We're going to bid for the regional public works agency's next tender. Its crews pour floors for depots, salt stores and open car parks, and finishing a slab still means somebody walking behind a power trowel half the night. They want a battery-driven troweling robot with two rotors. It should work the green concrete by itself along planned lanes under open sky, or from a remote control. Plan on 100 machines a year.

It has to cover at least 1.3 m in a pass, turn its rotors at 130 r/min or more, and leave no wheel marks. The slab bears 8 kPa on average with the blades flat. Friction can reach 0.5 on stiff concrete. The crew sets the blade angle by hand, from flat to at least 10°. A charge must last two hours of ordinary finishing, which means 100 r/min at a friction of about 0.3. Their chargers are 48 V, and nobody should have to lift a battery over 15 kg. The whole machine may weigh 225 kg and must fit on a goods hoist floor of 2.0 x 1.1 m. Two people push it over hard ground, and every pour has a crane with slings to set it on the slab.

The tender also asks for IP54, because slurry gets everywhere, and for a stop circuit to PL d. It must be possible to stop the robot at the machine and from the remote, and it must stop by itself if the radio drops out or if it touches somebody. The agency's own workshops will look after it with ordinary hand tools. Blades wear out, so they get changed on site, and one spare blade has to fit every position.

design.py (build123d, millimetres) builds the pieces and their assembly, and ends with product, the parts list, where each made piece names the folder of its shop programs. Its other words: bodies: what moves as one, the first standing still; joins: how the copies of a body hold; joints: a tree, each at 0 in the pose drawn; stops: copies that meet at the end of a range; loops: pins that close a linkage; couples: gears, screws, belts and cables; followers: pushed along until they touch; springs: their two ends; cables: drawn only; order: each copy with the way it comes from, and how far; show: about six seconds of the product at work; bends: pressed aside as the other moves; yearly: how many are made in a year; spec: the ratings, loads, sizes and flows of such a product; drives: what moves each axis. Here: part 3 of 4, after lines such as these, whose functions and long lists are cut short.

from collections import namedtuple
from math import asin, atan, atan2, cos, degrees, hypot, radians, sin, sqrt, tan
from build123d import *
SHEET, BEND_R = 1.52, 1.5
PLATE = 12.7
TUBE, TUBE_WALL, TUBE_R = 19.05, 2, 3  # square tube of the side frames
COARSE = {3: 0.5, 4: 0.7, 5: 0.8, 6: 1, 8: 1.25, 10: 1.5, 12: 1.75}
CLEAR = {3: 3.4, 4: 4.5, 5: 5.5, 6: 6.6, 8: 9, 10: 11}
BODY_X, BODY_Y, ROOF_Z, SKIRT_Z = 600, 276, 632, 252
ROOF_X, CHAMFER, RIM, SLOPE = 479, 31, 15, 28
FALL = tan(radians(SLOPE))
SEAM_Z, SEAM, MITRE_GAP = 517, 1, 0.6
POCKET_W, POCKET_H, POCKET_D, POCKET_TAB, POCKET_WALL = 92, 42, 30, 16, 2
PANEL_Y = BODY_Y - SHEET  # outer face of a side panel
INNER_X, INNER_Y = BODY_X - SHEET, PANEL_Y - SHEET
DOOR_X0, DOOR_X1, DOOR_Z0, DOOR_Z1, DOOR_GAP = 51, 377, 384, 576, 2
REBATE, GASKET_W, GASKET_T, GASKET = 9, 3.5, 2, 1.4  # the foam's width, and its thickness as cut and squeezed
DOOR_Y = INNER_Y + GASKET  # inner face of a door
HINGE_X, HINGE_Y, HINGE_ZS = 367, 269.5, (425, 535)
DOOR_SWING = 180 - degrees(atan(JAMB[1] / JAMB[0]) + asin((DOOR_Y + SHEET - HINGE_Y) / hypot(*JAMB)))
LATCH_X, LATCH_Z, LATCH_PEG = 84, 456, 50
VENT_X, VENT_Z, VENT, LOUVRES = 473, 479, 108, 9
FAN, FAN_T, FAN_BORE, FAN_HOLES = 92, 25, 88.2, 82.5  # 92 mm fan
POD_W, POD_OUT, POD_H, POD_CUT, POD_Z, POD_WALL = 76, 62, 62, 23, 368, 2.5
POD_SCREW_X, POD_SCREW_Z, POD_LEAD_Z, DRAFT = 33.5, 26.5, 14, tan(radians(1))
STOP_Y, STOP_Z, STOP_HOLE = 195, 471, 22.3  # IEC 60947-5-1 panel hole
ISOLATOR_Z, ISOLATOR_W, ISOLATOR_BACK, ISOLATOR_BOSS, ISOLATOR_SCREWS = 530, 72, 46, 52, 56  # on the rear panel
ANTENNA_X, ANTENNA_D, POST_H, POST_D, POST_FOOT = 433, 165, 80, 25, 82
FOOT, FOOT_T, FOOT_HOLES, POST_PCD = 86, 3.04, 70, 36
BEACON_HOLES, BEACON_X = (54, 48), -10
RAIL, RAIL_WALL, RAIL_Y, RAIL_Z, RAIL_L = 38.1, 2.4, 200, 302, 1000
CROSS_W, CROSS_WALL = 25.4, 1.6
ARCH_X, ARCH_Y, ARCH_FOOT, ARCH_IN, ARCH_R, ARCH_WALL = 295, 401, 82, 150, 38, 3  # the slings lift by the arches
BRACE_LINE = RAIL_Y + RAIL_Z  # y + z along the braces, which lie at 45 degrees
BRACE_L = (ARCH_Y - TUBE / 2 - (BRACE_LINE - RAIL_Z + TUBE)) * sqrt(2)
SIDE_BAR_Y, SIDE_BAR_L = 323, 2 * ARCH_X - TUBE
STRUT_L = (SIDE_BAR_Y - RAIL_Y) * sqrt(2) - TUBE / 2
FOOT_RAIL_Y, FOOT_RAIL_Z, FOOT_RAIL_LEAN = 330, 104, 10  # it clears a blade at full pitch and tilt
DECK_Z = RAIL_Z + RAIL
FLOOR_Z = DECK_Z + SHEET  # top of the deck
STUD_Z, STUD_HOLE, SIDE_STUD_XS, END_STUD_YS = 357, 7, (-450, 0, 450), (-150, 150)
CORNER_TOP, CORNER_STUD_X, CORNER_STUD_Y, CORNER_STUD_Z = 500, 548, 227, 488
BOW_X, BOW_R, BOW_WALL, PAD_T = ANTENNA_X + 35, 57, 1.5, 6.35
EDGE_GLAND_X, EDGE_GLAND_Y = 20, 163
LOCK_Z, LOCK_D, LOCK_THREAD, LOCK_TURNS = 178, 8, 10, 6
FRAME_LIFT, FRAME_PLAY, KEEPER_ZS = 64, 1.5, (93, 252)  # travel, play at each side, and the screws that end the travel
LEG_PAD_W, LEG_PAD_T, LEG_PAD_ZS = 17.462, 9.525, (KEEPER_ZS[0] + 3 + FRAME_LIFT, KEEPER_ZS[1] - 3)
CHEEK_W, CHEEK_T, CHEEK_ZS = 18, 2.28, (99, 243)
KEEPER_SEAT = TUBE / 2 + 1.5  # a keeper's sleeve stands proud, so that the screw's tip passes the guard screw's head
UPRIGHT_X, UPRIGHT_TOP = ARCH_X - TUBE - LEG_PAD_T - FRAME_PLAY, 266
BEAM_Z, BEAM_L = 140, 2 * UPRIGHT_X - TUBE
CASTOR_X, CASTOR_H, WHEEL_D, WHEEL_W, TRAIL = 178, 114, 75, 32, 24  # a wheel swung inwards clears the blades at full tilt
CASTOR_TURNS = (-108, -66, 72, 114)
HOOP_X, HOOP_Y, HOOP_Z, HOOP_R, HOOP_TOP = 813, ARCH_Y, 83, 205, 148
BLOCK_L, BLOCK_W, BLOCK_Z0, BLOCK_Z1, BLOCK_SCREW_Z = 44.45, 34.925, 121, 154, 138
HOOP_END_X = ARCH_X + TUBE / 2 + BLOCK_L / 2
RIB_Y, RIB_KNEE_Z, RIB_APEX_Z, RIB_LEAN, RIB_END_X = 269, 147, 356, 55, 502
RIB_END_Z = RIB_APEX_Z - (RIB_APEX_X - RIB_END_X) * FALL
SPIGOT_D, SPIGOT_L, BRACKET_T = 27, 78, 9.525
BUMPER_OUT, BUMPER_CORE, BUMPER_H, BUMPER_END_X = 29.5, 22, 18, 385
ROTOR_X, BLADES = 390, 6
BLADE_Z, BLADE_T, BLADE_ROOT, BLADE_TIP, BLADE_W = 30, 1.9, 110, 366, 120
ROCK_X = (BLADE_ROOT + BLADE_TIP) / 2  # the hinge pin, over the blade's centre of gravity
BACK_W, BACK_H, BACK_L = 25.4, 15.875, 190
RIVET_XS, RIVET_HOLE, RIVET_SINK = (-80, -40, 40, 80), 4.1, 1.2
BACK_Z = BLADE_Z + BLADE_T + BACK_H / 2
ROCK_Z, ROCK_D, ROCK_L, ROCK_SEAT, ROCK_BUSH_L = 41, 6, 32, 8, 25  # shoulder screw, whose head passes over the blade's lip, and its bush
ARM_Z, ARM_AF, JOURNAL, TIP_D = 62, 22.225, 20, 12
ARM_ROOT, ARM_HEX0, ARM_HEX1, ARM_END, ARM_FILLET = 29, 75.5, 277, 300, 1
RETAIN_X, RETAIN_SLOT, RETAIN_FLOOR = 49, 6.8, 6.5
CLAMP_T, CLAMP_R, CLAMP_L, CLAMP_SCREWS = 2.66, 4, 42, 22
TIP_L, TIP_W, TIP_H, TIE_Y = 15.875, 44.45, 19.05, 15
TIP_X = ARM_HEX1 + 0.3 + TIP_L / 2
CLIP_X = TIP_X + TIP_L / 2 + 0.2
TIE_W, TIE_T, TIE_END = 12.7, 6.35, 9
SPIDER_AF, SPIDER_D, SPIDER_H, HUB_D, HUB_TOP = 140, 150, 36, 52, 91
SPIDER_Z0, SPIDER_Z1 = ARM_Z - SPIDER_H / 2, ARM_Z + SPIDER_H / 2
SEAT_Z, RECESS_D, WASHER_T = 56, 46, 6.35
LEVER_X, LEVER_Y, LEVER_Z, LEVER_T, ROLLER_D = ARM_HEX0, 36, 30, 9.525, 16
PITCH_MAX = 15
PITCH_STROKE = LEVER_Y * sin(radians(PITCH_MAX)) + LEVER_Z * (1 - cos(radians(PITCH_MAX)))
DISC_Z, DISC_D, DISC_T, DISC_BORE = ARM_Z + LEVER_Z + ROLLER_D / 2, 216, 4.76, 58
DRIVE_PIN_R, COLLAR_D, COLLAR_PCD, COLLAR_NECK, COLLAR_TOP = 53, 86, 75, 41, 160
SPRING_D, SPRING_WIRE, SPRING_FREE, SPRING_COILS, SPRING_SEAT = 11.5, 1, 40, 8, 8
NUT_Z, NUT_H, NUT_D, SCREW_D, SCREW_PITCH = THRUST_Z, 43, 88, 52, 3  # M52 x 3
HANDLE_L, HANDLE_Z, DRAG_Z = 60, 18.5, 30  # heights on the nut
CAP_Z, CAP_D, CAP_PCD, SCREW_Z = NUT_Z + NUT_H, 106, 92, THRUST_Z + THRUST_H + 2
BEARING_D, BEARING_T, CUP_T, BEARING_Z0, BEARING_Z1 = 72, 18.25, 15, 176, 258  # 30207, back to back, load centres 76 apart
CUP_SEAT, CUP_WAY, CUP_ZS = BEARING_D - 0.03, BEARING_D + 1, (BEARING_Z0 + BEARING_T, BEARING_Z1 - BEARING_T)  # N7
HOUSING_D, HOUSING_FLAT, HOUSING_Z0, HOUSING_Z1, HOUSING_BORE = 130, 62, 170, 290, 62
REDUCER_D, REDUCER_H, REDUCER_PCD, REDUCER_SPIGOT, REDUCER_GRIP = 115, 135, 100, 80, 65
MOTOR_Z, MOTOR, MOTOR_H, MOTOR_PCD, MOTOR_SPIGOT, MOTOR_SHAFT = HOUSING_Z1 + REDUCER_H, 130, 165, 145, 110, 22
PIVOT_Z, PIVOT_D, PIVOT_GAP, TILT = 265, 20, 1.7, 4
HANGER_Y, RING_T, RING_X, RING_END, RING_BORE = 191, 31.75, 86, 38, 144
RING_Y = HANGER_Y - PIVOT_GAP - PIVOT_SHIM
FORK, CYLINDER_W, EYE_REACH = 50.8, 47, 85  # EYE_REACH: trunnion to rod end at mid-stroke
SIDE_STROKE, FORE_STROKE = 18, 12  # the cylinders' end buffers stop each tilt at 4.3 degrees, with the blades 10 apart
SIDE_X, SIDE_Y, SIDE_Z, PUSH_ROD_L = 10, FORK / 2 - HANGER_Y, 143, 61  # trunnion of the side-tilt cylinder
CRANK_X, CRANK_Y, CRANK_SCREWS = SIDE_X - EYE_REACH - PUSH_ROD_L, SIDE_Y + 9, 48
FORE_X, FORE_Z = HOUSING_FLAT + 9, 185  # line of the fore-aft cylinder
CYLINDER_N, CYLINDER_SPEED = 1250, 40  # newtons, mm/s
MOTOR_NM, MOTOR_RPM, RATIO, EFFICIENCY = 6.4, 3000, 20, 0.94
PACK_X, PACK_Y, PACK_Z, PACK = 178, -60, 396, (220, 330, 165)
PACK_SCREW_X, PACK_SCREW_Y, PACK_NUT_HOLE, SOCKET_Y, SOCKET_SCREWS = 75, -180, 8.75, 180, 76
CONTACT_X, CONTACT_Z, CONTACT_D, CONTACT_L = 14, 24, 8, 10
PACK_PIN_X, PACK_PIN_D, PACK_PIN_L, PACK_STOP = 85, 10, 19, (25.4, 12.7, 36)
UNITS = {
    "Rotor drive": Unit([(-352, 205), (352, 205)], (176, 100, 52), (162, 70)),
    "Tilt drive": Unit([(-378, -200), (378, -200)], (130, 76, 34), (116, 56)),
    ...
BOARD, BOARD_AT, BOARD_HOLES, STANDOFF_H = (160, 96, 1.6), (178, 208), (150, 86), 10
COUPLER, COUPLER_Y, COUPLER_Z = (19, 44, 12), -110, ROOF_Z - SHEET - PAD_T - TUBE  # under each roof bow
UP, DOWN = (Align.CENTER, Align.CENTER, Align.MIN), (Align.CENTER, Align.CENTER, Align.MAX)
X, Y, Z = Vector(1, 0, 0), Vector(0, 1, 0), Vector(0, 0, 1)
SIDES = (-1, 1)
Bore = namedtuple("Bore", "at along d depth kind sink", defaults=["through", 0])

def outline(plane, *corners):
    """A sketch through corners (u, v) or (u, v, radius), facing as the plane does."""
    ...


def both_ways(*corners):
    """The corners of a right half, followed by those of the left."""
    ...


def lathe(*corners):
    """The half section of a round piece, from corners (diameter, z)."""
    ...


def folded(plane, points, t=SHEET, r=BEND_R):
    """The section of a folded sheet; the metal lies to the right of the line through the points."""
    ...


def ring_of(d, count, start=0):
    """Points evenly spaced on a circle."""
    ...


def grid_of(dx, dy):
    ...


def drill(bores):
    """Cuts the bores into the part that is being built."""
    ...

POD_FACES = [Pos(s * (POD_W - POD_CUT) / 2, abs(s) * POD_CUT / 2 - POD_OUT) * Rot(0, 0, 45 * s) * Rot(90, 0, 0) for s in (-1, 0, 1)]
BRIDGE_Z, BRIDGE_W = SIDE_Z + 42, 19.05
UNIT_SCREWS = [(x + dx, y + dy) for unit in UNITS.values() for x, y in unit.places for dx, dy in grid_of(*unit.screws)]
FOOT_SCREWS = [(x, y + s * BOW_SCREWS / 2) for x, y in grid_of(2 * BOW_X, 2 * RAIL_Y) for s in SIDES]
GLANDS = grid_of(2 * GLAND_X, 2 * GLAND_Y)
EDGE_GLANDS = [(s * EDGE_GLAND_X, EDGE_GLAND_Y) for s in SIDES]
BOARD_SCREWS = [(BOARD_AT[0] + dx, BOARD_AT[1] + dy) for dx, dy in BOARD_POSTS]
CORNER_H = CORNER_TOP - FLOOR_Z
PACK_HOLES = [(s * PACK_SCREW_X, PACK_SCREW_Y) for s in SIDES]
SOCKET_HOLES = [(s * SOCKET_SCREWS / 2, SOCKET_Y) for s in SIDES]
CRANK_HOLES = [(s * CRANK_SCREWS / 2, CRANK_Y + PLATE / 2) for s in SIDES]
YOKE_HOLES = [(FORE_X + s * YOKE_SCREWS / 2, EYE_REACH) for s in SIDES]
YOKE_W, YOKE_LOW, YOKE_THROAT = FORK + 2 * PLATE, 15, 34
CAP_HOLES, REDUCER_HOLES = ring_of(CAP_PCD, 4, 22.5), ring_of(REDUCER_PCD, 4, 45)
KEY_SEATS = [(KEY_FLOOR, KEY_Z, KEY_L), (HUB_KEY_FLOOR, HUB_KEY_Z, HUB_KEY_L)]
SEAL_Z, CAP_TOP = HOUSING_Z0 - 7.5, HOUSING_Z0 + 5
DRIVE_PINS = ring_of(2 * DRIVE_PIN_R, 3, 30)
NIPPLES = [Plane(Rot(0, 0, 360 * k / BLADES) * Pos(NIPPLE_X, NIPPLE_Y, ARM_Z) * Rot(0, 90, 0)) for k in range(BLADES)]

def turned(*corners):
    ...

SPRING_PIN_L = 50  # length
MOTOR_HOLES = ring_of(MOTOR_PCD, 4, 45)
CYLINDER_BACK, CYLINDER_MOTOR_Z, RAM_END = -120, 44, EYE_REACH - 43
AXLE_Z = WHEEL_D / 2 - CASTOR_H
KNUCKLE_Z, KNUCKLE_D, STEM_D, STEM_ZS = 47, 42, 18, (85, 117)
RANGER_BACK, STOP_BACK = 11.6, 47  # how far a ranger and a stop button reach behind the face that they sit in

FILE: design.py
def make_rain_strip():
    """Stuck inside an end panel, it stands up behind the hood and backs the seam; the grip pocket presses into its notch."""
    corner = BODY_X + BODY_Y - CHAMFER - SHEET * sqrt(2)
    with BuildPart() as strip:
        plan = [(corner - INNER_Y, INNER_Y), (INNER_X, corner - INNER_X)]
        extrude(folded(Plane.XY, plan + [(x, -y) for x, y in reversed(plan)], 1.5, 0.5), 12.5, both=True)
        with Locations((INNER_X, 0, SEAM / 2 + 0.3)):
            Box(10, POCKET_W + 2 * POCKET_TAB, POCKET_H, align=UP, mode=Mode.SUBTRACT)
    return strip.part


def make_latch_body():
    with BuildPart() as body:
        with BuildSketch():
            with Locations((0, 27)):
                SlotOverall(86, 30, rotation=90)
        extrude(amount=7)
        fillet(body.edges().group_by(Axis.Z)[-1], 2.5)
        with BuildSketch():
            with Locations((0, 24)):
                SlotOverall(68, 18, rotation=90)
        extrude(amount=11)
        Cylinder(9.5, 16, align=DOWN)
        with Locations((0, LATCH_PEG)):
            Cylinder(4, 5, align=DOWN)
        Hole(5.55)
    return body.part


def make_latch_plug():
    return turned((0, -16.2), (11, -16.2), (11, 11.1), (13, 11.1), (13, 12), (0, 12))


def make_latch_tongue():
    grip = 2 * SHEET + GASKET
    with BuildPart() as tongue:
        extrude(folded(Plane.XZ, [(-9, -16.2), (16, -16.2), (16, -grip), (34, -grip)], 2, 1), 8, both=True)
        for s in SIDES:  # ramps that draw the door onto its gasket
            extrude(outline(Plane.YZ, (s * 1.5, -grip), (s * 9, -grip), (s * 9, -grip - 1.2)), 40, mode=Mode.SUBTRACT)
        extrude(outline(Plane.XZ, (27.5, -grip), (35, -grip), (35, -grip - 1.2)), 9, both=True, mode=Mode.SUBTRACT)
    return tongue.part


# ================================================================ bought: electrics
PLUG_H = 10
PORTS = {  # keyed plugs on top of each unit: x, y and the cable's diameter
    "Rotor drive": {"plus": (-50, -9, 7), "minus": (-50, 5, 7), "power": (-22, 20, 16), "encoder": (22, 20, 6), "bus": (50, 33, 5),
                    "left link": (51, -41, 7), "right link": (-51, -41, 7), "safe": (0, -37, 4)},
    "Tilt drive": {"link": (0, -24, 7), "rear": (0, 0, 8), "front": (0, 24, 8)},
    "Computer": {"bus": (0, 60, 5)},
    "Satellite receiver": {"right": (0, -12, 3), "left": (0, 12, 3), "bus": (0, 36, 5)},
    "Radio receiver": {"right": (0, 12, 3), "left": (0, -12, 3), "bus": (-23, 0, 5), "stop": (23, 0, 5)},
    "Converter": {"left": (28, -30, 3), "right": (14, -30, 3), "minus": (28, -11, 3), "out": (28, 10, 5)},
    "Contactor": {"left in": (-9, -16, 7), "right in": (9, -16, 7), "left out": (-27, -16, 7), "right out": (27, -16, 7), "coil": (0, 21, 4)},
    "Main fuse": {"left in": (-20, -26, 7), "right in": (20, -26, 7), "left out": (-20, 26, 7), "right out": (20, 26, 7),
                  "left logic": (-20, 0, 3), "right logic": (20, 0, 3)},
    "Safety controller": {"left edge": (-EDGE_GLAND_X, 28, 4), "right edge": (EDGE_GLAND_X, 28, 4), "left drive": (-34, 28, 4), "right drive": (34, 28, 4),
                          "left stop": (-34, 10, 5), "right stop": (34, 10, 5), "radio": (34, -8, 5), "board": (8, 10, 5), "coil": (-20, -8, 4)},
    "Return bar": {"logic": (-17, -11, 3), "left drive": (-26, -2, 7), "left pack": (-8, -2, 7), "right pack": (8, -2, 7), "right drive": (26, -2, 7)},
}
UNIT_FOOT = 2.5


def unit_case(name, finned=False):
    (w, l, h), screws = UNITS[name].size, UNITS[name].screws
    w0, l0 = (w - 28, l) if screws[0] > screws[1] else (w, l - 28)
    with BuildPart() as case:
        Box(w, l, UNIT_FOOT, align=UP)
        Box(w0, l0, h, align=UP)
        if finned:
            with BuildSketch(Plane.XY.offset(h)):
                with GridLocations(10, 0, w0 // 10, 1):
                    Rectangle(6, l0)
                with Locations(*[(x, y) for x, y, _ in PORTS[name].values()]):
                    Rectangle(21, 27, mode=Mode.SUBTRACT)
            extrude(amount=-10, mode=Mode.SUBTRACT)
        for x, y, d in PORTS[name].values():
            with Locations((x, y, h)):
                Cylinder(d / 2 + 2.5, PLUG_H, align=UP)
        drill([Bore((x, y, 0), Z, CLEAR[4], UNIT_FOOT) for x, y in grid_of(*screws)])
    return case.part


KNOB_Z = SHEET + 3
ISOLATOR_POLES = {"left in": (-20, -15), "right in": (20, -15), "left out": (-20, 15), "right out": (20, 15)}  # on its back


def make_isolator():
    """It lies behind the rear panel; its boss and knob stand out through it."""
    with BuildPart() as switch:
        with BuildSketch():
            RectangleRounded(ISOLATOR_W, ISOLATOR_W, 6)
        extrude(amount=-ISOLATOR_BACK)
        Cylinder(ISOLATOR_BOSS / 2, KNOB_Z, align=UP)
        with Locations(*[(x, y, -ISOLATOR_BACK) for x, y in ISOLATOR_POLES.values()]):
            Cylinder(6, PLUG_H, align=DOWN)
        revolve(Pos(0, 0, KNOB_Z) * lathe((0, 0), (10.1, 0), (10.1, -12), (16.2, -12), (16.2, -16), (0, -16)), Axis.Z, mode=Mode.SUBTRACT)
        drill([Bore((x, y, 0), -Z, 4, 10, "flat") for x, y in grid_of(ISOLATOR_SCREWS, ISOLATOR_SCREWS)])
    return switch.part


def make_isolator_knob():
    with BuildPart() as knob:
        revolve(lathe((0, -15.8), (16, -15.8), (16, -12.1), (10, -12.1), (10, 0.1), (48, 0.1), (48, 6, 2), (0, 6)), Axis.Z)
        with BuildSketch(Plane.XY.offset(4)):
            SlotOverall(44, 12, rotation=90)
        extrude(amount=18)
    return knob.part


def make_battery_pack():
    front = -PACK[1] / 2
    with BuildPart() as pack:
        Box(*PACK, align=UP)
        fillet(pack.edges().filter_by(Axis.Y), 5)
        with Locations((0, front, 0)):
            Box(2 * PACK_SCREW_X + 24, 50, UNIT_FOOT, align=UP)  # lug for the thumb screws
        extrude(folded(Plane.XY.offset(110), both_ways((55, front + 2), (55, front - 26)), 6, 4), 9, both=True)  # handle
        with BuildSketch(Plane.XZ.offset(front)):  # a hole and a slot for the pins
            with Locations((-PACK_PIN_X, CONTACT_Z)):
                Circle(PACK_PIN_D / 2 + 0.2)
            with Locations((PACK_PIN_X, CONTACT_Z)):
                SlotOverall(PACK_PIN_D + 4, PACK_PIN_D + 0.4)
        extrude(amount=PACK_PIN_L + 1, mode=Mode.SUBTRACT)
        drill([*[Bore((x, y, 0), Z, CLEAR[8], UNIT_FOOT) for x, y in PACK_HOLES],
               *[Bore((s * CONTACT_X, -front, CONTACT_Z), -Y, CONTACT_D + 0.1, CONTACT_L + 1, "flat", 1) for s in SIDES]])
    return pack.part


SOCKET_H, SOCKET_POLES = 44, {"plus": -6, "minus": 7}  # y of the two lugs on top


def make_pack_socket():
    deep = 2 * SOCKET_Y - PACK[1]
    with BuildPart() as socket:
        Box(SOCKET_SCREWS + 14, deep, UNIT_FOOT, align=UP)
        Box(58, deep, SOCKET_H - 6, align=UP)
        with Locations(*[(0, y) for y in SOCKET_POLES.values()]):
            Cylinder(5.5, SOCKET_H, align=UP)
        with Locations(*[Plane((s * CONTACT_X, -deep / 2, CONTACT_Z), z_dir=-Y) for s in SIDES]):
            Cylinder(CONTACT_D / 2, CONTACT_L, align=UP)
        chamfer(socket.edges().group_by(Axis.Y)[0], 1)
        drill([Bore((s * SOCKET_SCREWS / 2, 0, 0), Z, CLEAR[4], UNIT_FOOT) for s in SIDES])
    return socket.part


# ================================================================ where each copy goes, what holds it, and in which order
PLACES, BODIES = {}, {"frame": []}
JOINS, JOINTS, STOPS, LOOPS, COUPLES, FOLLOWERS, DRIVES, SPRINGS, BENDS = ([] for _ in range(9))
HALF_TURN = Rot(0, 0, 180)
ENDS = {"left": HALF_TURN, "right": Location()}  # what stands at the ends is drawn for the right one
FLANKS = {"front": HALF_TURN, "rear": Location()}  # what stands along the sides is drawn for the rear one
STACKS = {"left": Pos(-ROTOR_X, 0, 0), "right": Pos(ROTOR_X, 0, 0) * HALF_TURN}  # x of a drive stack points inward


def put(piece, *places, body="frame"):
    """Places copies of a piece on a body, and gives their names."""
    placed = PLACES.setdefault(piece, [])
    names = [f"{piece}-{len(placed) + k + 1}" for k in range(len(places))]
    placed += places
    BODIES.setdefault(body, []).extend(names)
    return names


def aim(origin, z_dir, x_dir=None):
    return Plane(origin, x_dir=x_dir, z_dir=z_dir).location


def spot(frame, *point):
    return [round(v, 3) for v in (frame * Pos(*point)).position]


def way(frame, direction):
    return [round(v, 6) for v in (frame * Pos(direction)).position - frame.position]


def place_of(copy):
    piece, _, number = copy.rpartition("-")
    return PLACES[piece][int(number) - 1]


def join(kind, copies, hosts):
    """Joins the copies to their hosts, which share them out evenly."""
    JOINS.extend([copy, hosts[k * len(hosts) // len(copies)], kind] for k, copy in enumerate(copies))


def step(copies, direction=None, travel=40, frame=Location()):
    return {"put": copies, "from": way(frame, direction), "travel": travel} if direction else {"put": copies}


def threaded_in(copies, frame, *moves):
    """A step with several moves, given from the copies' place outward."""
    return {"put": copies, "path": [way(frame, move) for move in moves]}


def along_axes(copies, travel=40, direction=Z):
    """Steps that bring each copy in along its own axis."""
    ways = {}
    for copy in copies:
        ways.setdefault(tuple(way(place_of(copy), direction)), []).append(copy)
    return [{"put": names, "from": list(axis), "travel": travel} for axis, names in ways.items()]


def group(name, steps, direction, travel, frame=Location()):
    return [{"group": name, "steps": steps}, step(["@" + name], direction, travel, frame)]


def joint(name, on, moves, frame, at, axis, kind="hinge", **more):
    JOINTS.append({"name": name, "type": kind, "on": on, "moves": moves, "at": spot(frame, *at), "axis": way(frame, axis), **more})

def chassis():
    """One MIG weldment, powder coated."""
    rails = put("Rail", *[f * Pos(0, RAIL_Y, RAIL_Z + RAIL / 2) for f in FLANKS.values()])
    members = put("Cross member", *[Pos(s * x, 0, RAIL_Z + RAIL / 2) * Rot(0, 0, 90) for x in (ARCH_X, RAIL_L / 2 - CROSS_W / 2) for s in SIDES])
    steps, fitting = [step(rails[:1]), step(members, Y), step(rails[1:], Y)], []
    spigot_axis = Vector(cos(radians(SLOPE)), 0, sin(radians(SLOPE)))
    spigot_foot = Vector(RIB_END_X, 0, RIB_END_Z) - spigot_axis * SPIGOT_L
    for rail, f, inner in zip(rails, FLANKS.values(), (members[1::-1], members[:2])):
        arches = put("Arch", *[f * Pos(s * ARCH_X, 0, 0) for s in SIDES])
        down, brace_y = Vector(0, 1, -1), ARCH_Y - TUBE / 2 - BRACE_L / sqrt(8)
        strut_y = RAIL_Y + STRUT_L / sqrt(8)
        braces = put("Brace", *[f * aim((s * ARCH_X, brace_y, BRACE_LINE - brace_y), Y + Z, down) for s in SIDES])
        strut = put("Middle strut", f * aim((0, strut_y, BRACE_LINE - strut_y), Y + Z, down))
        bar = put("Side bar", f * aim((0, SIDE_BAR_Y, BRACE_LINE - SIDE_BAR_Y), Y + Z, X))
        foot_rail = put("Foot rail", f * Pos(0, FOOT_RAIL_Y, FOOT_RAIL_Z) * Rot(FOOT_RAIL_LEAN, 0, 0))
        pads = put("Leg pad", *[f * Pos(s * (ARCH_X - TUBE / 2 - LEG_PAD_T / 2), ARCH_Y, 0) for s in SIDES])
        sleeves = put("Arch sleeve", *[f * Pos(s * ARCH_X, ARCH_Y, BLOCK_SCREW_Z) for s in SIDES])
        for copies, hosts in ((members + arches + strut, [rail]), (arches, inner), (braces, arches), (braces + strut, bar),
                              (braces, foot_rail), (pads, arches), (sleeves, arches)):
            join("weld", copies, hosts)
        steps += [step(arches, -Z), step(braces, -Y - Z, 40, f), step(strut, -Z), step(bar, Y + Z, 30, f),
                  step(foot_rail, -Z), step(pads, Y, 25, f), step(sleeves, X, 25)]
    for f, near in zip(ENDS.values(), (rails[::-1], rails)):
        feet = [spigot_foot + Y * s * RIB_Y for s in SIDES]
        brackets = put("Spigot bracket", *[f * aim(p - spigot_axis * BRACKET_T / 2, spigot_axis * s, Y * s) for p, s in zip(feet, SIDES)])
        spigots = put("Guard spigot", *[f * aim(p, spigot_axis) for p in feet])
        sleeves = put("Spigot sleeve", *[place_of(spigot) * Pos(0, 0, SPIGOT_L) for spigot in spigots])
        join("weld", brackets, near)
        join("weld", spigots, brackets)
        join("glue", sleeves, spigots)
        steps += [*along_axes(brackets, 20, X), *along_axes(spigots)]
        fitting += along_axes(sleeves)
    for f, (near, far) in zip(STACKS.values(), (rails, rails[::-1])):
        idle = put("Pivot hanger", f * Pos(0, HANGER_Y + PLATE / 2, PIVOT_Z))
        hanger = put("Cylinder hanger", f * Pos(0, -HANGER_Y - PLATE / 2, PIVOT_Z))
        bridge = put("Fork bridge", f * Pos(SIDE_X, SIDE_Y, BRIDGE_Z))
        cheek = put("Fork cheek", f * Pos(0, FORK - HANGER_Y + PLATE / 2, PIVOT_Z))
        join("weld", idle + hanger + bridge + cheek, [far, near] + hanger + bridge)
        steps += [step(idle + hanger, -Z), step(bridge, Y, 20, f), step(cheek, Y, 20, f)]
    deck = put("Deck", Pos(0, 0, DECK_Z))
    trays = put("Battery tray", *[Pos(s * PACK_X, PACK_Y, PACK_Z) for s in SIDES])
    posts = put("Corner post", *[f * Pos(0, 0, FLOOR_Z + CORNER_H / 2) * Rot(flip, 0, 0) for f in ENDS.values() for flip in (0, 180)])
    deck_nuts = put("Clinch nut", *[aim((x, y, DECK_Z), -Z) for x, y in UNIT_SCREWS + FOOT_SCREWS])
    standoffs = put("Board standoff", *[Pos(x, y, DECK_Z) for x, y in BOARD_SCREWS])
    join("weld", rails + trays + posts, deck)
    join("press", deck_nuts + standoffs, deck)
    steps += group("deck", [step(deck), step(deck_nuts + standoffs, -Z, 15)], Z, 40)
    for k, tray in enumerate(trays, 1):
        at = place_of(tray)
        stops = put("Pack stop", *[at * Pos(s * PACK_PIN_X, (PACK[1] + PACK_STOP[1]) / 2, 0) for s in SIDES])
        nuts = [copy for piece, holes in (("Clinch nut", SOCKET_HOLES), ("Pack nut", PACK_HOLES))
                for copy in put(piece, *[at * aim((x, y, -SHEET), -Z) for x, y in holes])]
        pins = put("Pack pin", *[at * aim((s * PACK_PIN_X, PACK[1] / 2, CONTACT_Z), -Y) for s in SIDES])
        join("weld", stops, [tray])
        join("press", nuts, [tray])
        join("press", pins, stops)
        steps += group(f"tray {k}", [step([tray]), step(stops, Z), step(nuts, -Z, 10)], Z, 60)
        fitting.append(step(pins, Y))
    glands = put("Cable gland", *[aim((x, y, DECK_Z), -Z) for x, y in GLANDS]) + put("Edge gland", *[aim((x, y, DECK_Z), -Z) for x, y in EDGE_GLANDS])
    gland_nuts = put("Gland nut", *[Pos(x, y, FLOOR_Z) for x, y in GLANDS]) + put("Edge gland nut", *[Pos(x, y, FLOOR_Z) for x, y in EDGE_GLANDS])
    return steps + [step(posts, Z, 60), *fitting, step(glands, -Z, 220), step(gland_nuts, Z, 180)]


def roof_bows():
    """They are screwed down over the motors, and carry the hood and the antennas."""
    steps = []
    for side, f in ENDS.items():
        bow = put("Roof bow", f * Pos(BOW_X, 0, FLOOR_Z + FOOT_T))
        feet = put("Bow foot", *[f * Pos(BOW_X, s * RAIL_Y, FLOOR_Z) for s in SIDES])
        pad = put("Roof pad", f * Pos(ANTENNA_X, 0, ROOF_Z - SHEET - PAD_T))
        coupler = put("Antenna coupler", Pos(place_of(bow[0]).position.X, COUPLER_Y, COUPLER_Z))
        join("weld", feet + pad, bow)
        join("glue", coupler, bow)
        steps += group(f"{side} bow", [step(bow), step(feet, -Z), step(pad, Z), step(coupler, X)], Z, 280)
        steps.append(threaded_in(put("Unit screw", *[f * Pos(x, y, FLOOR_Z + FOOT_T) for x, y in FOOT_SCREWS if x > 0]), f, Z * 70, X * 25, Z * 240))
    return steps


def blade_set(side, hand, k, frame):
    """One arm with its lever and its rocking blade, and the block that guides its tip."""
    rotor, arm_body, blade_body = f"{side} rotor", f"{side} arm {k}", f"{side} blade {k}"
    f = frame * Pos(0, 0, ARM_Z)
    arm = put("Blade arm", f, body=arm_body)
    lever = put("Pitch lever", f * Pos(LEVER_X + LEVER_T / 2, 0, 0) * Rot(0, 0, 90 - 90 * hand), body=arm_body)
    grub = put("Lever screw", f * aim((LEVER_X + LEVER_T / 2, 0, -ARM_AF / 2 - 8), -Z), body=arm_body)
    roller = put("Cam follower", f * aim((LEVER_X + LEVER_T, hand * LEVER_Y, LEVER_Z), X), body=arm_body)
    roller_nut = put("Roller nut", f * aim((LEVER_X, hand * LEVER_Y, LEVER_Z), -X, Y), body=arm_body)
    clamp = put("Blade clamp", f * Pos(ROCK_X, 0, 0), body=arm_body)
    screws = put("Clamp screw", *[f * Pos(ROCK_X + s * CLAMP_SCREWS / 2, 0, ARM_AF / 2 + CLAMP_T) for s in SIDES], body=arm_body)
    seal = put("Arm seal", f * aim((SPIDER_AF / 2, 0, 0), X), body=arm_body)
    pin = put("Rocker bolt", frame * aim((ROCK_X, ROCK_L / 2, ROCK_Z), -Y), body=arm_body)
    pin_nut = put("Rocker nut", frame * aim((ROCK_X, ROCK_L / 2, ROCK_Z), Y, X), body=arm_body)  # tight on the bolt's shoulder
    clip = put("Tip circlip", f * aim((CLIP_X + 0.05, 0, 0), X, -Y), body=arm_body)
    bar = put("Backing bar", frame * Pos(ROCK_X, 0, BACK_Z), body=blade_body)  # alike in both rotors, so that one riveted spare fits all
    bar_bush = put("Rocker bush", place_of(bar[0]) * aim((0, ROCK_BUSH_L / 2, ROCK_Z - BACK_Z), -Y), body=blade_body)
    blade = put("Blade", frame * Pos(ROCK_X, 0, BLADE_Z), body=blade_body)
    rivets = put("Blade rivet", *[place_of(blade[0]) * Pos(x, 0, 0) for x in RIVET_XS], body=blade_body)
    block = put("Tip block", f * Pos(TIP_X, 0, 0), body=rotor)
    bush = put("Tip bush", f * aim((TIP_X - 7.5, 0, 0), X), body=rotor)
    join("stake", rivets, bar)
    join("stake", rivets, blade)
    join("press", bush + bar_bush + seal, block + bar + arm)
    join("snap", clip, arm)
    pitch, rock = f"{side} pitch {k}", f"{side} rock {k}"
    joint(pitch, rotor, arm_body, f, (ARM_HEX0, 0, 0), X * -hand, range=[0, PITCH_MAX])
    # The floor's push on the blade, not a spring, keeps the roller on the disc
    FOLLOWERS.append({"joint": pitch, "between": [roller[0], f"Pitch disc-{len(PLACES['Pitch disc'])}"], "toward": -1})
    under, top = ARM_Z - ARM_AF / 2 - ROCK_Z, BACK_Z + BACK_H / 2 - ROCK_Z
    tip_up = degrees(atan(under / (ARM_HEX1 - ROCK_X)) - asin(top / hypot(under, ARM_HEX1 - ROCK_X)))
    root_up = degrees(asin(under / hypot(top, BACK_L / 2)) - atan(2 * top / BACK_L))
    joint(rock, arm_body, blade_body, frame, (ROCK_X, 0, ROCK_Z), Y, range=[-tip_up, root_up], holds_by="load")
    STOPS.extend({"joint": rock, "at": end, "between": bar + arm} for end in (-tip_up, root_up))
    aside = [step(bar), *along_axes(bar_bush, 30), step(blade, -Z), step(rivets, -Z, 25), step(clamp, Z, 50), *along_axes(pin, 50), *along_axes(pin_nut, 15),
             step(arm, -X, 100, f), step(screws, Z, 20), step(lever, -X, 70, f), step(grub, -Z, 15),
             *along_axes(roller, 20), *along_axes(roller_nut, 12), step(seal, -X, 50, f)]
    return [*group(arm_body, aside, X, 60, f), *group(f"{side} tip {k}", [step(block), *along_axes(bush, 20)], X, 90, f), step(clip, X, 10, f)]


def rotor(side, hand, f):
    """hand: 1 turns clockwise seen from above, -1 the other way; each lever points to its blade's trailing edge."""
    body = f"{side} rotor"
    arms = [f * Rot(0, 0, 360 * k / BLADES) for k in range(BLADES)]
    spider = put("Spider", f, body=body)
    inner, outer = (put("Arm bush", *[a * aim((x, 0, ARM_Z), X) for a in arms], body=body) for x in (ARM_ROOT, SPIDER_AF / 2 - 15))
    pins = put("Drive pin", *[f * Pos(x, y, SPIDER_Z1 - SPRING_SEAT - 14 + SPRING_PIN_L) for x, y in DRIVE_PINS], body=body)
    springs = put("Return spring", *[f * Pos(x, y, SPIDER_Z1 - SPRING_SEAT) for x, y in DRIVE_PINS], body=body)
    keepers = put("Retaining screw", *[a * Pos(RETAIN_X, 0, SPIDER_Z1) for a in arms], body=body)
    nipples = put("Grease nipple", *[f * at.location for at in NIPPLES], body=body)
    tie_r, tie_z = TIP_X * cos(radians(30)) + TIE_Y / 2, ARM_Z + TIP_H / 2
    ties = put("Tie rod", *[a * Rot(0, 0, 30) * Pos(tie_r, 0, tie_z) * Rot(0, 0, 90) for a in arms], body=body)
    tie_screws = put("Tie screw", *[a * Pos(TIP_X, s * TIE_Y, tie_z + TIE_T) for a in arms for s in SIDES], body=body)
    join("press", inner + outer + pins, spider)
    SPRINGS.extend({"copy": spring, "from": [body, spot(f, x, y, SPIDER_Z1 - SPRING_SEAT)], "to": [f"{side} disc", spot(f, x, y, DISC_Z)]}
                   for spring, (x, y) in zip(springs, DRIVE_PINS))
    steps = [step(spider), *along_axes(inner, 50), *along_axes(outer, 25), *along_axes(nipples, 25), step(pins, Z)]
    for k, a in enumerate(arms):
        steps += blade_set(side, hand, k + 1, a)
    return steps + [step(keepers, Z, 20), step(ties, Z), step(tie_screws, Z, 25), step(springs, Z, 45)]


def cylinder(name, kind, stroke, on, pushes, f, host, extension=0):
    """A servo cylinder on its trunnions, f: x along the rod. Gives the steps that hang it in and pin its rod end."""
    case_body, ram_body = f"{name} cylinder", f"{name} ram"
    reach = EYE_REACH + extension
    case, ram = put(f"{kind} case", f, body=case_body), put(f"{kind} ram", f, body=ram_body)
    rod = put("Push rod", f * aim((RAM_END, 0, 0), X), body=ram_body) if extension else []
    eye_at = f * aim((reach, 0, 0), X, -Z)
    eye = put("Rod end", eye_at, body=ram_body) + put("Rod end ball", eye_at, body=pushes)
    bushes = put("Trunnion bush", *[f * aim((0, s * YOKE_W / 2, 0), s * Y) for s in SIDES], body=on)
    trunnions = put("Trunnion screw", *[f * aim((0, s * CYLINDER_W / 2, 0), s * Y) for s in SIDES], body=case_body)
    washer = put("Rod end washer", f * aim((reach, -9, 0), Y), body=pushes)
    screw = put("Rod end screw", f * aim((reach, 7, 0), Y), body=pushes)
    join("press", bushes, host)
    joint(f"{name} trunnion", on, case_body, f, (0, 0, 0), Y)
    joint(f"{name} stroke", case_body, ram_body, f, (0, 0, 0), X, "slide", range=[-stroke / 2, stroke / 2])
    LOOPS.append({"between": [ram_body, pushes], "at": spot(f, reach, 0, 0), "axis": way(f, Y)})
    lever = (PIVOT_Z - f.position.Z) / 1000
    DRIVES.append({"joint": f"{name} tilt", "by": case + ram, "rated": round(CYLINDER_N * lever), "peak": round(2 * CYLINDER_N * lever),
                   "speed": round(degrees(CYLINDER_SPEED / 1000 / lever)), "brake": True})
    aside = [step(case + ram), *along_axes(rod, 25), step(eye, X, 25, f)]
    return [*along_axes(bushes, 15), *group(case_body, aside, -Z, 120), *along_axes(trunnions, 32), step(washer, -Z, 30), *along_axes(screw, 35)]


def drive_stack(side, hand):
    """Gimbal, spindle, reducer, motor, tilt cylinders, pitch gear and rotor of one side."""
    f, n = STACKS[side], list(STACKS).index(side) + 1
    ring_body, spindle, rotor_body, motor_body, nut_body, disc_body = (f"{side} {b}" for b in ("gimbal", "spindle", "rotor", "motor", "nut", "disc"))
    pivot = f * Pos(0, 0, PIVOT_Z)
    joint(f"{side} side tilt", "frame", ring_body, pivot, (0, 0, 0), Y, range=[-TILT, TILT])
    joint(f"{side} fore tilt", ring_body, spindle, pivot, (0, 0, 0), X, range=[-TILT, TILT])
    joint(f"{side} spin", spindle, rotor_body, f, (0, 0, BEARING_Z0), Z * -hand)
    joint(f"{side} motor", spindle, motor_body, f, (0, 0, MOTOR_Z), Z * -hand)

    ring = put("Gimbal ring", pivot, body=ring_body)
    crank = put("Tilt crank", pivot * Pos(0, CRANK_Y, 0), body=ring_body)
    yoke = put("Cylinder yoke", f * Pos(FORE_X, EYE_REACH, FORE_Z), body=ring_body)
    ring_screws = put("Ring screw", *[pivot * Pos(x, y, RING_T / 2) for x, y in CRANK_HOLES + YOKE_HOLES], body=ring_body)
    outer_bushes = put("Hanger bush", *[pivot * aim((0, s * HANGER_Y, 0), -s * Y) for s in SIDES])
    outer_pins = put("Outer pin", *[pivot * aim((0, s * RING_Y, 0), -s * Y, X) for s in SIDES], body=ring_body)
    shims = put("Pivot shim", *[pivot * aim((0, s * RING_Y, 0), s * Y) for s in SIDES], body=ring_body)
    inner_bushes = put("Ring bush", *[pivot * aim((s * RING_X, 0, 0), s * X) for s in SIDES], body=ring_body)
    inner_pins = put("Inner pin", *[pivot * aim((s * HOUSING_FLAT, 0, 0), -s * X, Y) for s in SIDES], body=spindle)
    join("press", outer_bushes, [f"Cylinder hanger-{n}", f"Pivot hanger-{n}"])
    join("press", inner_bushes, ring)

    housing, cap = put("Spindle housing", f, body=spindle), put("Pitch screw", f, body=spindle)
    shaft = put("Main shaft", f, body=rotor_body)
    bearings = [f * aim((0, 0, z), s * Z) for z, s in zip(CUP_ZS, SIDES)]
    cups, cones = put("Bearing cup", *bearings, body=spindle), put("Bearing cone", *bearings, body=rotor_body)
    shaft_nut = put("Shaft nut", f * Pos(0, 0, BEARING_Z1), body=rotor_body)  # set on the bench until the end play is just gone
    key, hub_key = (put(piece, f * aim((floor, 0, z), X, Z), body=rotor_body) for piece, (floor, z, _) in zip(("Shaft key", "Hub key"), KEY_SEATS))
    seal = put("Shaft seal", f * Pos(0, 0, SEAL_Z), body=spindle)
    cap_screws = put("Cap screw", *[f * aim((x, y, CAP_Z + 6.5), -Z) for x, y in CAP_HOLES], body=spindle)
    at_reducer, at_motor = f * Pos(0, 0, HOUSING_Z1), f * Pos(0, 0, MOTOR_Z)
    reducer = put("Reducer case", at_reducer, body=spindle) + put("Reducer input", at_reducer, body=motor_body) + put("Reducer output", at_reducer, body=rotor_body)
    motor = put("Motor stator", Pos(at_motor.position), body=spindle) + put("Motor rotor", at_motor, body=motor_body)
    reducer_screws = put("Reducer screw", *[f * aim((x, y, HOUSING_Z1 - REDUCER_GRIP), -Z) for x, y in REDUCER_HOLES], body=spindle)
    motor_screws = put("Motor screw", *[at_motor * Pos(x, y, 12) for x, y in MOTOR_HOLES], body=spindle)
    splash = put("Splash collar", f * Pos(0, 0, FLOOR_Z))
    join("press", cups, housing)
    join("press", cones[:1], shaft)
    join("press", seal, cap)
    join("glue", splash, ["Deck-1"])
    BENDS.append(splash + reducer[:1])
    COUPLES.append({"follows": f"{side} motor", "drive": f"{side} spin", "ratio": RATIO, "between": reducer[1:], "unit": True})
    torque = round(MOTOR_NM * RATIO * EFFICIENCY)
    DRIVES.append({"joint": f"{side} spin", "by": motor, "rated": torque, "peak": 200, "speed": 6 * MOTOR_RPM / RATIO, "brake": False})

    at_nut = f * Pos(0, 0, NUT_Z)
    pitch_nut = put("Pitch nut", at_nut, body=nut_body)
    handles = put("Pitch handle", *[at_nut * aim((0, s * NUT_D / 2, HANDLE_Z), -s * Y) for s in SIDES], body=nut_body)
    lock = put("Drag screw", at_nut * aim((-SCREW_D / 2 - 20, 0, DRAG_Z), -X), body=nut_body)
    nipple = put("Grease nipple", at_nut * aim((NUT_D / 2, 0, DRAG_Z), X), body=nut_body)
    thrust = put("Thrust race", at_nut, body=disc_body) + put("Thrust balls", at_nut, body=nut_body)
    collar, disc = put("Thrust collar", f, body=disc_body), put("Pitch disc", f * Pos(0, 0, DISC_Z), body=disc_body)
    disc_screws = put("Disc screw", *[f * aim((x, y, DISC_Z), -Z) for x, y in ring_of(COLLAR_PCD, 3, 90)], body=disc_body)
    join("press", thrust, collar + pitch_nut)  # while the nut goes on, a pin anvil backs the outer ring through the collar's flange
    joint(f"{side} pitch nut", spindle, nut_body, at_nut, (0, 0, 0), -Z, "screw", pitch=SCREW_PITCH, range=[0, NUT_TURN], holds_by=lock + cap)
    joint(f"{side} disc", rotor_body, disc_body, f, (0, 0, DISC_Z), -Z, "slide", range=[0, PITCH_STROKE])
    FOLLOWERS.append({"joint": f"{side} disc", "between": thrust[:2], "toward": -1})
    STOPS.extend([{"joint": f"{side} pitch nut", "at": 0, "between": pitch_nut + cap}, {"joint": f"{side} disc", "at": PITCH_STROKE, "between": collar + [f"Spider-{n}"]}])
    washer = put("End washer", f * Pos(0, 0, SEAT_Z - WASHER_T), body=rotor_body)
    bolt = put("End bolt", f * aim((0, 0, SEAT_Z - WASHER_T), -Z), body=rotor_body)

    gimbal = [step(housing), step(cups[:1], -Z, 30), step(cups[1:], Z, 60), *group(f"{side} shaft", [step(shaft), step(cones[:1], Z, 140)], -Z, 150),
              step(cones[1:], Z, 80), step(shaft_nut, Z, 60), threaded_in(key, f, X * 8, Z * 45),
              *group(f"{side} cap", [step(cap), step(seal, Z, 20)], -Z, 130), step(cap_screws, -Z, 30),
              *group(f"{side} ring", [step(ring), *along_axes(inner_bushes, 25), step(crank + yoke, -Z), step(ring_screws, Z, 50)], Z, 190),
              *along_axes(inner_pins, 50, -Z)]
    pitch_gear = [step(collar), step(thrust, Z, 50), step(pitch_nut, Z, 50), *along_axes(handles, 20, -Z), *along_axes(nipple, 15),
                  step(disc, -Z, 10), step(disc_screws, -Z, 20)]
    return [*along_axes(outer_bushes, 15), {"group": ring_body, "steps": gimbal}, threaded_in(["@" + ring_body], f, X * -64, Z * -240),
            step(shims, -Z), *along_axes(outer_pins, 36, -Z), step(splash, Z, 20),
            step(reducer, Z, 250), step(reducer_screws, -Z, 160), step(motor, Z, 150), step(motor_screws, Z, 30),
            *cylinder(f"{side} side", "Cylinder", SIDE_STROKE, "frame", ring_body, f * Pos(SIDE_X, SIDE_Y, SIDE_Z) * HALF_TURN,
                      [f"Fork cheek-{n}", f"Cylinder hanger-{n}"], PUSH_ROD_L),
            *cylinder(f"{side} fore", "Short cylinder", FORE_STROKE, ring_body, spindle, f * Pos(FORE_X, EYE_REACH, FORE_Z) * Rot(0, 0, -90), yoke),
            *group(f"{side} pitch gear", pitch_gear, -Z, 110), *along_axes(lock, 25),
            step(hub_key, X, 10, f), *group(f"{side} rotor", rotor(side, hand, f), -Z, 70), step(washer, -Z, 20), step(bolt, -Z, 40)]


def guard(side):
    """One weldment; it slides onto the rubber sleeves of two spigots, and each end of the hoop is screwed through a block to an arch."""
    f = ENDS[side]
    hoop = put("Guard hoop", f)
    ribs = put("Left rib", f * Pos(0, RIB_Y, 0)) + put("Right rib", f * Pos(0, -RIB_Y, 0))
    bars = put("Upper bar", f) + put("Middle bar", f) + put("Lower bar", f)
    plugs = put("Hoop plug", *[f * Pos(HOOP_END_X, s * HOOP_Y, HOOP_TOP) for s in SIDES])
    bumper = put("Bumper", f)
    blocks = put("Hoop block", *[f * Pos(HOOP_END_X, s * HOOP_Y, BLOCK_Z0) for s in SIDES])
    screws = put("Guard screw", *[f * aim((ARCH_X - TUBE / 2, s * HOOP_Y, BLOCK_SCREW_Z), -X) for s in SIDES])
    join("weld", ribs + bars + plugs, hoop)
    for rib in ribs:
        join("weld", bars, [rib])
    join("glue", bumper, hoop)
    aside = [step(hoop), step(bars[1:2], Z), step(ribs + plugs, Z), step(bars[::2], -Z - X, 20, f), step(bumper, X, 480, f), step(blocks, Z)]
    return [*group(f"{side} guard", aside, X + Z * FALL, 60, f), *along_axes(screws, 70)]


def transport_frame(side):
    """It slides on two leg pads, and is pinned down to travel or up to trowel while the robot hangs from the site's hoist.

    The slings pass through the four eyes that the arches make with their braces.
    """
    f, n, body, lift = FLANKS[side], list(FLANKS).index(side), f"{side} transport frame", f"{side} castor lift"
    inner, pads = UPRIGHT_X - TUBE / 2, [f"Leg pad-{2 * n + k}" for k in (1, 2)]
    beam = put("Castor beam", f * Pos(0, ARCH_Y, BEAM_Z), body=body)
    uprights = put("Upright", *[f * Pos(s * UPRIGHT_X, ARCH_Y, ARCH_FOOT) for s in SIDES], body=body)
    cheek_x = UPRIGHT_X + TUBE / 2 + LEG_PAD_T - CHEEK_W / 2
    cheeks = put("Guide cheek", *[f * Pos(x, ARCH_Y + y, sum(CHEEK_ZS) / 2) for x, y in grid_of(2 * cheek_x, TUBE + CHEEK_T)], body=body)
    strip = put("Kick strip", f * Pos(0, ARCH_Y - TUBE / 2, BEAM_Z - 5), body=body)
    bosses = put("Castor boss", *[f * Pos(s * CASTOR_X, ARCH_Y, CASTOR_H) for s in SIDES], body=body)
    keepers = put("Upright screw", *[f * aim((s * (UPRIGHT_X - KEEPER_SEAT), ARCH_Y, z), -s * X) for s in SIDES for z in KEEPER_ZS], body=body)
    sleeves = put("Upright sleeve", *[f * aim((s * UPRIGHT_X, ARCH_Y, z), Z, s * X) for s in SIDES for z in KEEPER_ZS], body=body)
    pin_sleeves = put("Pin sleeve", *[f * Pos(s * UPRIGHT_X, ARCH_Y, LOCK_Z) for s in SIDES], body=body)
    join("weld", uprights + strip + bosses, beam)
    for parts in (sleeves, pin_sleeves, cheeks):
        join("weld", parts, uprights)
    aside = [step(beam), step(uprights, Y, 30, f), step(sleeves + pin_sleeves, X, 25),
             step(strip + cheeks[::2], -Y, 20, f), step(cheeks[1::2], Y, 20, f), step(bosses, -Z)]
    pins, unlocked = [], {}
    for k, s, sleeve in zip((2 * n + 1, 2 * n + 2), (1, -1), pin_sleeves[::-1]):
        at = Pos(spot(f, s * CASTOR_X, ARCH_Y, CASTOR_H)) * Rot(0, 0, CASTOR_TURNS[k - 1])
        aside.append(step(put("Castor head", at, body=body) + put("Castor fork", at, body=f"castor {k}") + put("Castor wheel", at, body=f"wheel {k}"), -Z, 25))
        joint(f"swivel {k}", body, f"castor {k}", at, (0, 0, -24), Z)
        joint(f"wheel {k}", f"castor {k}", f"wheel {k}", at, (TRAIL, 0, AXLE_Z), Y)
        lock, at_pin = f"lock pin {k}", f * aim((s * inner, ARCH_Y, LOCK_Z), s * X)
        pins += put("Lock pin", at_pin, body=lock)
        unlocked[lock] = 360 * LOCK_TURNS
        joint(lock, body, lock, at_pin, (0, 0, 0), -Z, "screw", pitch=COARSE[LOCK_THREAD], range=[0, unlocked[lock]])
        STOPS.append({"joint": lock, "at": 0, "between": [pins[-1], sleeve]})
    joint(lift, "frame", body, f, (0, ARCH_Y, LOCK_Z), Z, "slide", range=[0, FRAME_LIFT], after=unlocked, holds_by=[pins[0], pads[1]])
    STOPS.extend({"joint": lift, "at": end, "between": [keeper, pads[0]]} for end, keeper in zip((FRAME_LIFT, 0), keepers))
    return [{"group": body, "steps": aside}, threaded_in(["@" + body], f, Z * 155, Y * 80), *along_axes(keepers, 30), *along_axes(pins, 30, -Z)]


def electrics():
    units = [copy for name, unit in UNITS.items() for copy in put(name, *[Pos(x, y, FLOOR_Z) for x, y in unit.places])]
    trays = PLACES["Battery tray"]
    sockets = put("Pack socket", *[t * Pos(0, SOCKET_Y, 0) for t in trays])
    screws = put("Unit screw", *[Pos(x, y, FLOOR_Z + UNIT_FOOT) for x, y in UNIT_SCREWS], *[t * Pos(x, y, UNIT_FOOT) for t in trays for x, y in SOCKET_HOLES])
    board = put("Interface board", Pos(*BOARD_AT, DECK_Z + STANDOFF_H))
    board_screws = put("Board screw", *[Pos(x, y, DECK_Z + STANDOFF_H + BOARD[2]) for x, y in BOARD_SCREWS])
    return [step(units + sockets + board, Z, 260), step(screws + board_screws, Z, 260)]


def isolator():
    at = aim((0, INNER_Y, ISOLATOR_Z), Y, X)
    switch = put("Isolator", at) + put("Isolator knob", at * Pos(0, 0, KNOB_Z), body="isolator")
    screws = put("Isolator screw", *[at * Pos(x, y, SHEET) for x, y in grid_of(ISOLATOR_SCREWS, ISOLATOR_SCREWS)])
    joint("isolator", "frame", "isolator", at, (0, 0, KNOB_Z), Z, range=[0, 90], holds_by=switch)
    return [step(switch, -Y, 40), step(screws, Y, 15)]


def studded(panel, places):
    """Studs welded on the back of a panel, and the nuts that draw it to the deck and the corner posts."""
    studs = put("Weld stud", *places)
    join("weld", studs, panel)
    nuts = put("Panel nut", *[p * Pos(0, 0, SHEET) for p in places])
    return along_axes(studs, 10), threaded_in(nuts, Location(), Plane(places[0]).z_dir * 64, Z * 300)


def hung_door(side, s, panel):
    """Gives the steps that weld a door into the front panel, and those that fit it out after coating."""
    body, latch_body = f"{side} door", f"{side} latch"
    flip, middle = Rot(0, 90 - 90 * s, 0), (DOOR_Z0 + DOOR_Z1) / 2
    leaf = put(f"{side.title()} door", Pos(0, -DOOR_Y, 0), body=body)
    rebate = put("Door rebate", Pos(0, SHEET / 2 - INNER_Y, middle) * flip)
    gasket = put("Door gasket", Pos(0, -GASKET_T / 2 - INNER_Y, middle) * flip)
    lip = put("Jamb seal", Pos(s * HINGE_X, -HINGE_Y, middle) * flip)
    hinges = [Pos(s * HINGE_X, -HINGE_Y, z) * flip for z in HINGE_ZS]
    arms, leaves = put("Hinge arm", *hinges), put("Hinge leaf", *hinges, body=body)
    at = aim((s * LATCH_X, -DOOR_Y - SHEET, LATCH_Z), -Y, X)
    latch = put("Latch body", at, body=body) + put("Latch plug", at, body=latch_body)
    latch_nut = put("Latch nut", at * aim((0, 0, -SHEET), -Z), body=body)
    tongue = put("Latch tongue", at * Rot(0, 0, 90 + 90 * s), body=latch_body)
    join("weld", rebate + arms, panel)  # spot welds
    join("weld", leaves, leaf)
    join("glue", gasket, rebate)
    join("glue", lip, panel)
    BENDS.extend([*lip, copy] for copy in leaf + leaves)
    joint(body, "frame", body, Pos(s * HINGE_X, -HINGE_Y, middle), (0, 0, 0), Z * s, range=[0, DOOR_SWING], after={latch_body: 90}, holds_by="hand")
    joint(latch_body, body, latch_body, at, (0, 0, 0), Z * s, range=[0, 90], holds_by=latch)
    STOPS.extend([{"joint": body, "at": 0, "between": leaf + gasket}, {"joint": body, "at": DOOR_SWING, "between": leaf + panel}])
    return ([step(rebate, Y, 10), step(arms + leaves, Y, 20), step(leaf, -Y, 10)],
            [{"put": gasket, "path": [[0, 10, 0]]}, {"put": lip, "path": [[0, 5, 0], [0, 0, -180]]}, step(latch, -Y, 25), step(latch_nut, Y, 20), step(tongue, Y, 20)])


def flank(side):
    f = FLANKS[side] * HALF_TURN  # drawn as the front one
    panel = put(f"{side.title()} panel", f * Pos(0, -PANEL_Y, 0))
    studs, nuts = studded(panel, [f * aim((x, -INNER_Y, z), Y) for x, z in [*[(x, STUD_Z) for x in SIDE_STUD_XS], *[(s * CORNER_STUD_X, CORNER_STUD_Z) for s in SIDES]]])
    welding, fitting = [step(panel), *studs], isolator() if side == "rear" else []
    for name, s in zip(ENDS, SIDES):
        if side == "front":
            welds, fits = hung_door(name, s, panel)
            welding, fitting = welding + welds, fitting + fits
        grille = put("Vent grille", f * Pos(s * VENT_X, -PANEL_Y, VENT_Z))
        mat = put("Filter mat", place_of(grille[0]))
        n, at_fan, at_pod = len(PLACES["Vent grille"]), f * aim((s * VENT_X, -INNER_Y, VENT_Z), Y, X), f * Pos(s * VENT_X, -PANEL_Y, POD_Z)
        facing = at_fan * aim((0, 0, FAN_T), -Z, X) if at_fan.position.X < 0 else at_fan  # the left pair blows in, the right pair out
        fan = put("Fan frame", facing) + put("Fan rotor", facing, body=f"fan {n}")
        fan_screws = put("Fan screw", *[at_fan * Pos(x, y, FAN_T) for x, y in grid_of(FAN_HOLES, FAN_HOLES)])
        joint(f"fan {n}", "frame", f"fan {n}", at_fan, (0, 0, 10), Z)
        pod, rangers = put("Sensor pod", at_pod), put("Ultrasonic ranger", *[at_pod * face for face in POD_FACES])
        pod_screws = put("Pod screw", *[at_pod * aim((k * POD_SCREW_X, SHEET, POD_SCREW_Z), Y) for k in SIDES])
        gland, gland_nut = put("Pod gland", at_pod * aim((0, 0, POD_LEAD_Z), -Y)), put("Pod gland nut", at_pod * aim((0, SHEET, POD_LEAD_Z), Y, X))
        join("glue", rangers, pod)
        aside = [step(pod), *[{"put": [r], "path": [way(place_of(r), Z * -14), way(f, Y * 60)]} for r in (rangers[0], rangers[2], rangers[1])]]
        fitting += [step(mat, -Y, 10, f), step(grille + gland, -Y, 10, f), step(fan + gland_nut, Y, 10, f), *along_axes(fan_screws),
                    *group(f"pod {n}", aside, -Y, 10, f), *along_axes(pod_screws, 20)]
    return [{"group": f"{side} panel", "steps": welding + fitting}, threaded_in([f"@{side} panel"], f, Y * -40, Z * 400), nuts]


def end_wall(side):
    f, body = ENDS[side], f"{side} stop"
    panel = put("End panel", f)
    studs, nuts = studded(panel, [f * aim((INNER_X, y, z), -X) for y, z in [*[(y, STUD_Z) for y in END_STUD_YS], *[(s * CORNER_STUD_Y, CORNER_STUD_Z) for s in SIDES]]])
    at = f * aim((BODY_X, -STOP_Y, STOP_Z), X, Y)
    button = put("Stop body", at) + put("Stop head", at, body=body)
    ring, contacts = put("Stop nut", at * aim((0, 0, -SHEET), -Z)), put("Stop contacts", at)
    joint(body, "frame", body, at, (0, 0, 20), -Z, "slide", range=[0, 5], holds_by=button)
    strip = put("Rain strip", f * Pos(0, 0, SEAM_Z))
    join("glue", strip, panel)
    aside = [step(panel), *studs, step(strip, -X, 40, f), step(button, X, 20, f), step(ring, -X, 20, f), step(contacts, -X, 10, f)]
    return [{"group": f"{side} end", "steps": aside}, threaded_in([f"@{side} end"], f, X * 10.2 + Z * 0.8, (X + Z * FALL) * 250), nuts]

def hood():
    """It lifts off by its two grips, masts and all, once antennas and beacon are unplugged through the doors; eight screws hold it to the roof bows."""
    shell, ends = put("Hood roof", Location()), put("Hood end", *ENDS.values())
    feet = [f * Pos(ANTENNA_X, 0, ROOF_Z) for f in ENDS.values()]
    plates, posts = put("Antenna plate", *feet), put("Antenna post", *[f * Pos(0, 0, FOOT_T) for f in feet])
    grommets = put("Post grommet", *[f * Pos(0, 0, FOOT_T) for f in feet])
    post_screws = put("Post screw", *[f * aim((x, y, 0), -Z) for f in feet for x, y in ring_of(POST_PCD, 3)])
    hood_screws = put("Hood screw", *[f * Pos(x, y, FOOT_T) for f in feet for x, y in grid_of(FOOT_HOLES, FOOT_HOLES)])
    antennas = put("Antenna", *[f * Pos(0, 0, FOOT_T + POST_H) for f in feet])
    roof, lamp = Pos(0, 0, ROOF_Z), Pos(BEACON_X, 0, ROOF_Z + STEM_ZS[1])
    beacon = put("Beacon foot", roof)
    for piece, at in (("Beacon knuckle", roof), ("Beacon stem", roof * Pos(BEACON_X, 0, STEM_ZS[0])), ("Beacon body", lamp), ("Beacon lens", lamp)):
        beacon += put(piece, at, body="beacon")
    joint("beacon", "frame", "beacon", roof, (0, 0, KNUCKLE_Z), X, range=[-90, 90], holds_by=beacon[:2])
    nuts = put("Clinch nut", *[aim((x, y, ROOF_Z - SHEET), -Z) for x, y in grid_of(*BEACON_HOLES)])
    beacon_screws = put("Beacon screw", *[Pos(x, y, ROOF_Z + 8) for x, y in grid_of(*BEACON_HOLES)])
    pockets = put("Grip pocket", *[f * Pos(INNER_X, 0, SEAM_Z + SEAM / 2) * Rot(0, 0, -90) for f in ENDS.values()])
    join("weld", ends + plates, shell)
    join("glue", pockets, ends)
    join("press", nuts, shell)
    join("press", grommets, posts)
    aside = [step(shell), *along_axes(ends, 20, X), step(plates, Z), step(nuts, -Z, 10), step(pockets, -Z, 50), step(beacon, Z), step(beacon_screws, Z, 15),
             step(posts, Z), step(grommets, -Z, 15), step(post_screws, -Z, 15)]
    return [*group("hood", aside, Z, 150), step(hood_screws, Z, 15), step(antennas, Z, 25)]


NUT_TURN = 360 * PITCH_STROKE / SCREW_PITCH
ORDER = [*chassis(), *drive_stack("left", 1), *drive_stack("right", -1), *electrics(), *roof_bows(), *flank("front"), *flank("rear"),
         *end_wall("left"), *end_wall("right"), *guard("left"), *guard("right"), *transport_frame("front"), *transport_frame("rear"),
         threaded_in(put("Battery pack", *PLACES["Battery tray"]), Location(), Y * -(PACK_PIN_L + 1), Z * 46, Y * 30, Z * 220),
         step(put("Pack screw", *[t * Pos(x, y, UNIT_FOOT) for t in PLACES["Battery tray"] for x, y in PACK_HOLES]), Z, 300), *hood()]

# ================================================================ cables
CABLES = []
CABLE_BEND = 3.5  # radius, in diameters
RED, DARK, ORANGE, PALE, YELLOW = "red plastic", "black rubber", "orange plastic", "grey plastic", "yellow plastic"
PLUG_ROW = 30  # the board's two rows of plugs: x, y
BOARD_PLUGS = {**{name: (x, PLUG_ROW) for name, x in (("supply", -50), ("left drive", -33), ("left rear pod", -16), ("left rear fan", -3),
                                                      ("beacon", 8), ("right rear fan", 19), ("right rear pod", 32), ("right drive", 49))},
               **{name: (x, -PLUG_ROW) for name, x in (("left front pod", -62), ("left front fan", -49), ("computer", -35), ("safety", -8),
                                                       ("radio", 19), ("satellite", 35), ("right front fan", 49), ("right front pod", 62))}}
FAN_LEAD_Z, AISLE_X, END_AISLE_X, POWER_Z, SAFETY_Y = VENT_Z - FAN / 2 + 3, 301, 490, 480, 168


def cable(d, finish, *points, to="frame"):
    """Runs through the points with round bends; from its last bend on it rides on the body that it goes to."""
    points = [Vector(p) for p in points]
    ways = [(b - a).normalized() for a, b in zip(points, points[1:])]
    stations = [(points[0], ways[0])]
    for p, a, b in zip(points[1:], ways, ways[1:]):
        setback = CABLE_BEND * d * tan(radians(a.get_angle(b)) / 2)
        stations += [(p - a * setback, a), (p + b * setback, b)]
    stations.append((points[-1], ways[-1]))
    if to != "frame":
        del stations[-4:-2]  # the last two bends are one free loop
    through = [[to if k >= len(stations) - 2 else "frame", [round(v, 2) for v in p], [round(v, 4) for v in w]] for k, (p, w) in enumerate(stations)]
    CABLES.append({"d": d, "finish": finish, "through": through})


def port(unit, name, side=-1):
    x, y, _ = PORTS[unit][name]
    return Vector(UNITS[unit].places[side > 0]) + Vector(x, y, FLOOR_Z + UNITS[unit].size[2] + PLUG_H)


def plug(name):
    return Vector(BOARD_AT) + Vector(*BOARD_PLUGS[name], DECK_Z + STANDOFF_H + BOARD[2])


def lane(start, z, *corners):
    """Up from a plug to the height of its lane, and along that through the corners."""
    return [start, (start.X, start.Y, z), *[(x, y, z) for x, y in corners]]


def bridge(start, z, end, *corners):
    return [*lane(start, z, *corners, (end.X, end.Y)), end]


def wire_pack(side, s):
    """Each pack feeds the drives of its own side, through its own poles and fuses."""
    plus, minus = (Vector(s * PACK_X, PACK_Y + SOCKET_Y + y, PACK_Z + SOCKET_H) for y in SOCKET_POLES.values())
    inlet, outlet = (Vector(spot(PLACES["Isolator"][0], *ISOLATOR_POLES[f"{side} {way}"], -ISOLATOR_BACK - PLUG_H)) for way in ("in", "out"))
    cable(7, RED, *lane(plus, inlet.Z, (inlet.X, plus.Y)), inlet)
    cable(7, RED, *lane(port("Main fuse", f"{side} in"), outlet.Z), outlet)
    cable(7, RED, *bridge(port("Main fuse", f"{side} out"), POWER_Z, port("Contactor", f"{side} in")))
    cable(7, RED, *bridge(port("Contactor", f"{side} out"), 442, port("Rotor drive", "plus", s)))
    cable(7, DARK, *bridge(minus, POWER_Z + 16, port("Return bar", f"{side} pack")))
    cable(7, DARK, *bridge(port("Return bar", f"{side} drive"), 432, port("Rotor drive", "minus", s)))
    logic, converter = port("Main fuse", f"{side} logic"), port("Converter", side)
    cable(3, RED, *bridge(logic, 407 + 3 * s, converter, (-52, logic.Y), (-52, converter.Y)))


def wire_safety(side, s):
    """The stop button, switching edge and safe-torque-off input of one side."""
    start, contacts = port("Safety controller", f"{side} stop"), Vector(s * (BODY_X - STOP_BACK), -s * STOP_Y, STOP_Z)
    approach = [(505, SAFETY_Y, 456), (505, contacts.Y, STOP_Z)] if s > 0 else [(-485, SAFETY_Y, 456), contacts + X * 25]
    cable(5, YELLOW, *lane(start, 456, (start.X, SAFETY_Y)), *approach, contacts)
    start = port("Safety controller", f"{side} drive")
    cable(4, YELLOW, *bridge(start, 448, port("Rotor drive", "safe", s), (start.X, SAFETY_Y)))
    # The edge's lead leaves its rear end, and is tied along the brace, the side bar and the middle strut
    end, gland, beside = Vector(s * BUMPER_END_X, HOOP_Y + BUMPER_CORE, HOOP_Z), Vector(s * EDGE_GLAND_X, EDGE_GLAND_Y, RAIL_Z - 17), TUBE / 2 + 2.5
    tied = [(s * x, y, BRACE_LINE - 18 - y)
            for x, y in ((ARCH_X + beside + 2, ARCH_Y - 6), (ARCH_X + beside, SIDE_BAR_Y - 9), (beside, SIDE_BAR_Y - 9), (beside, RAIL_Y + 10))]
    cable(4, DARK, end, (s * HOOP_END_X, end.Y, end.Z), *tied, *bridge(gland, 415, port("Safety controller", f"{side} edge")))
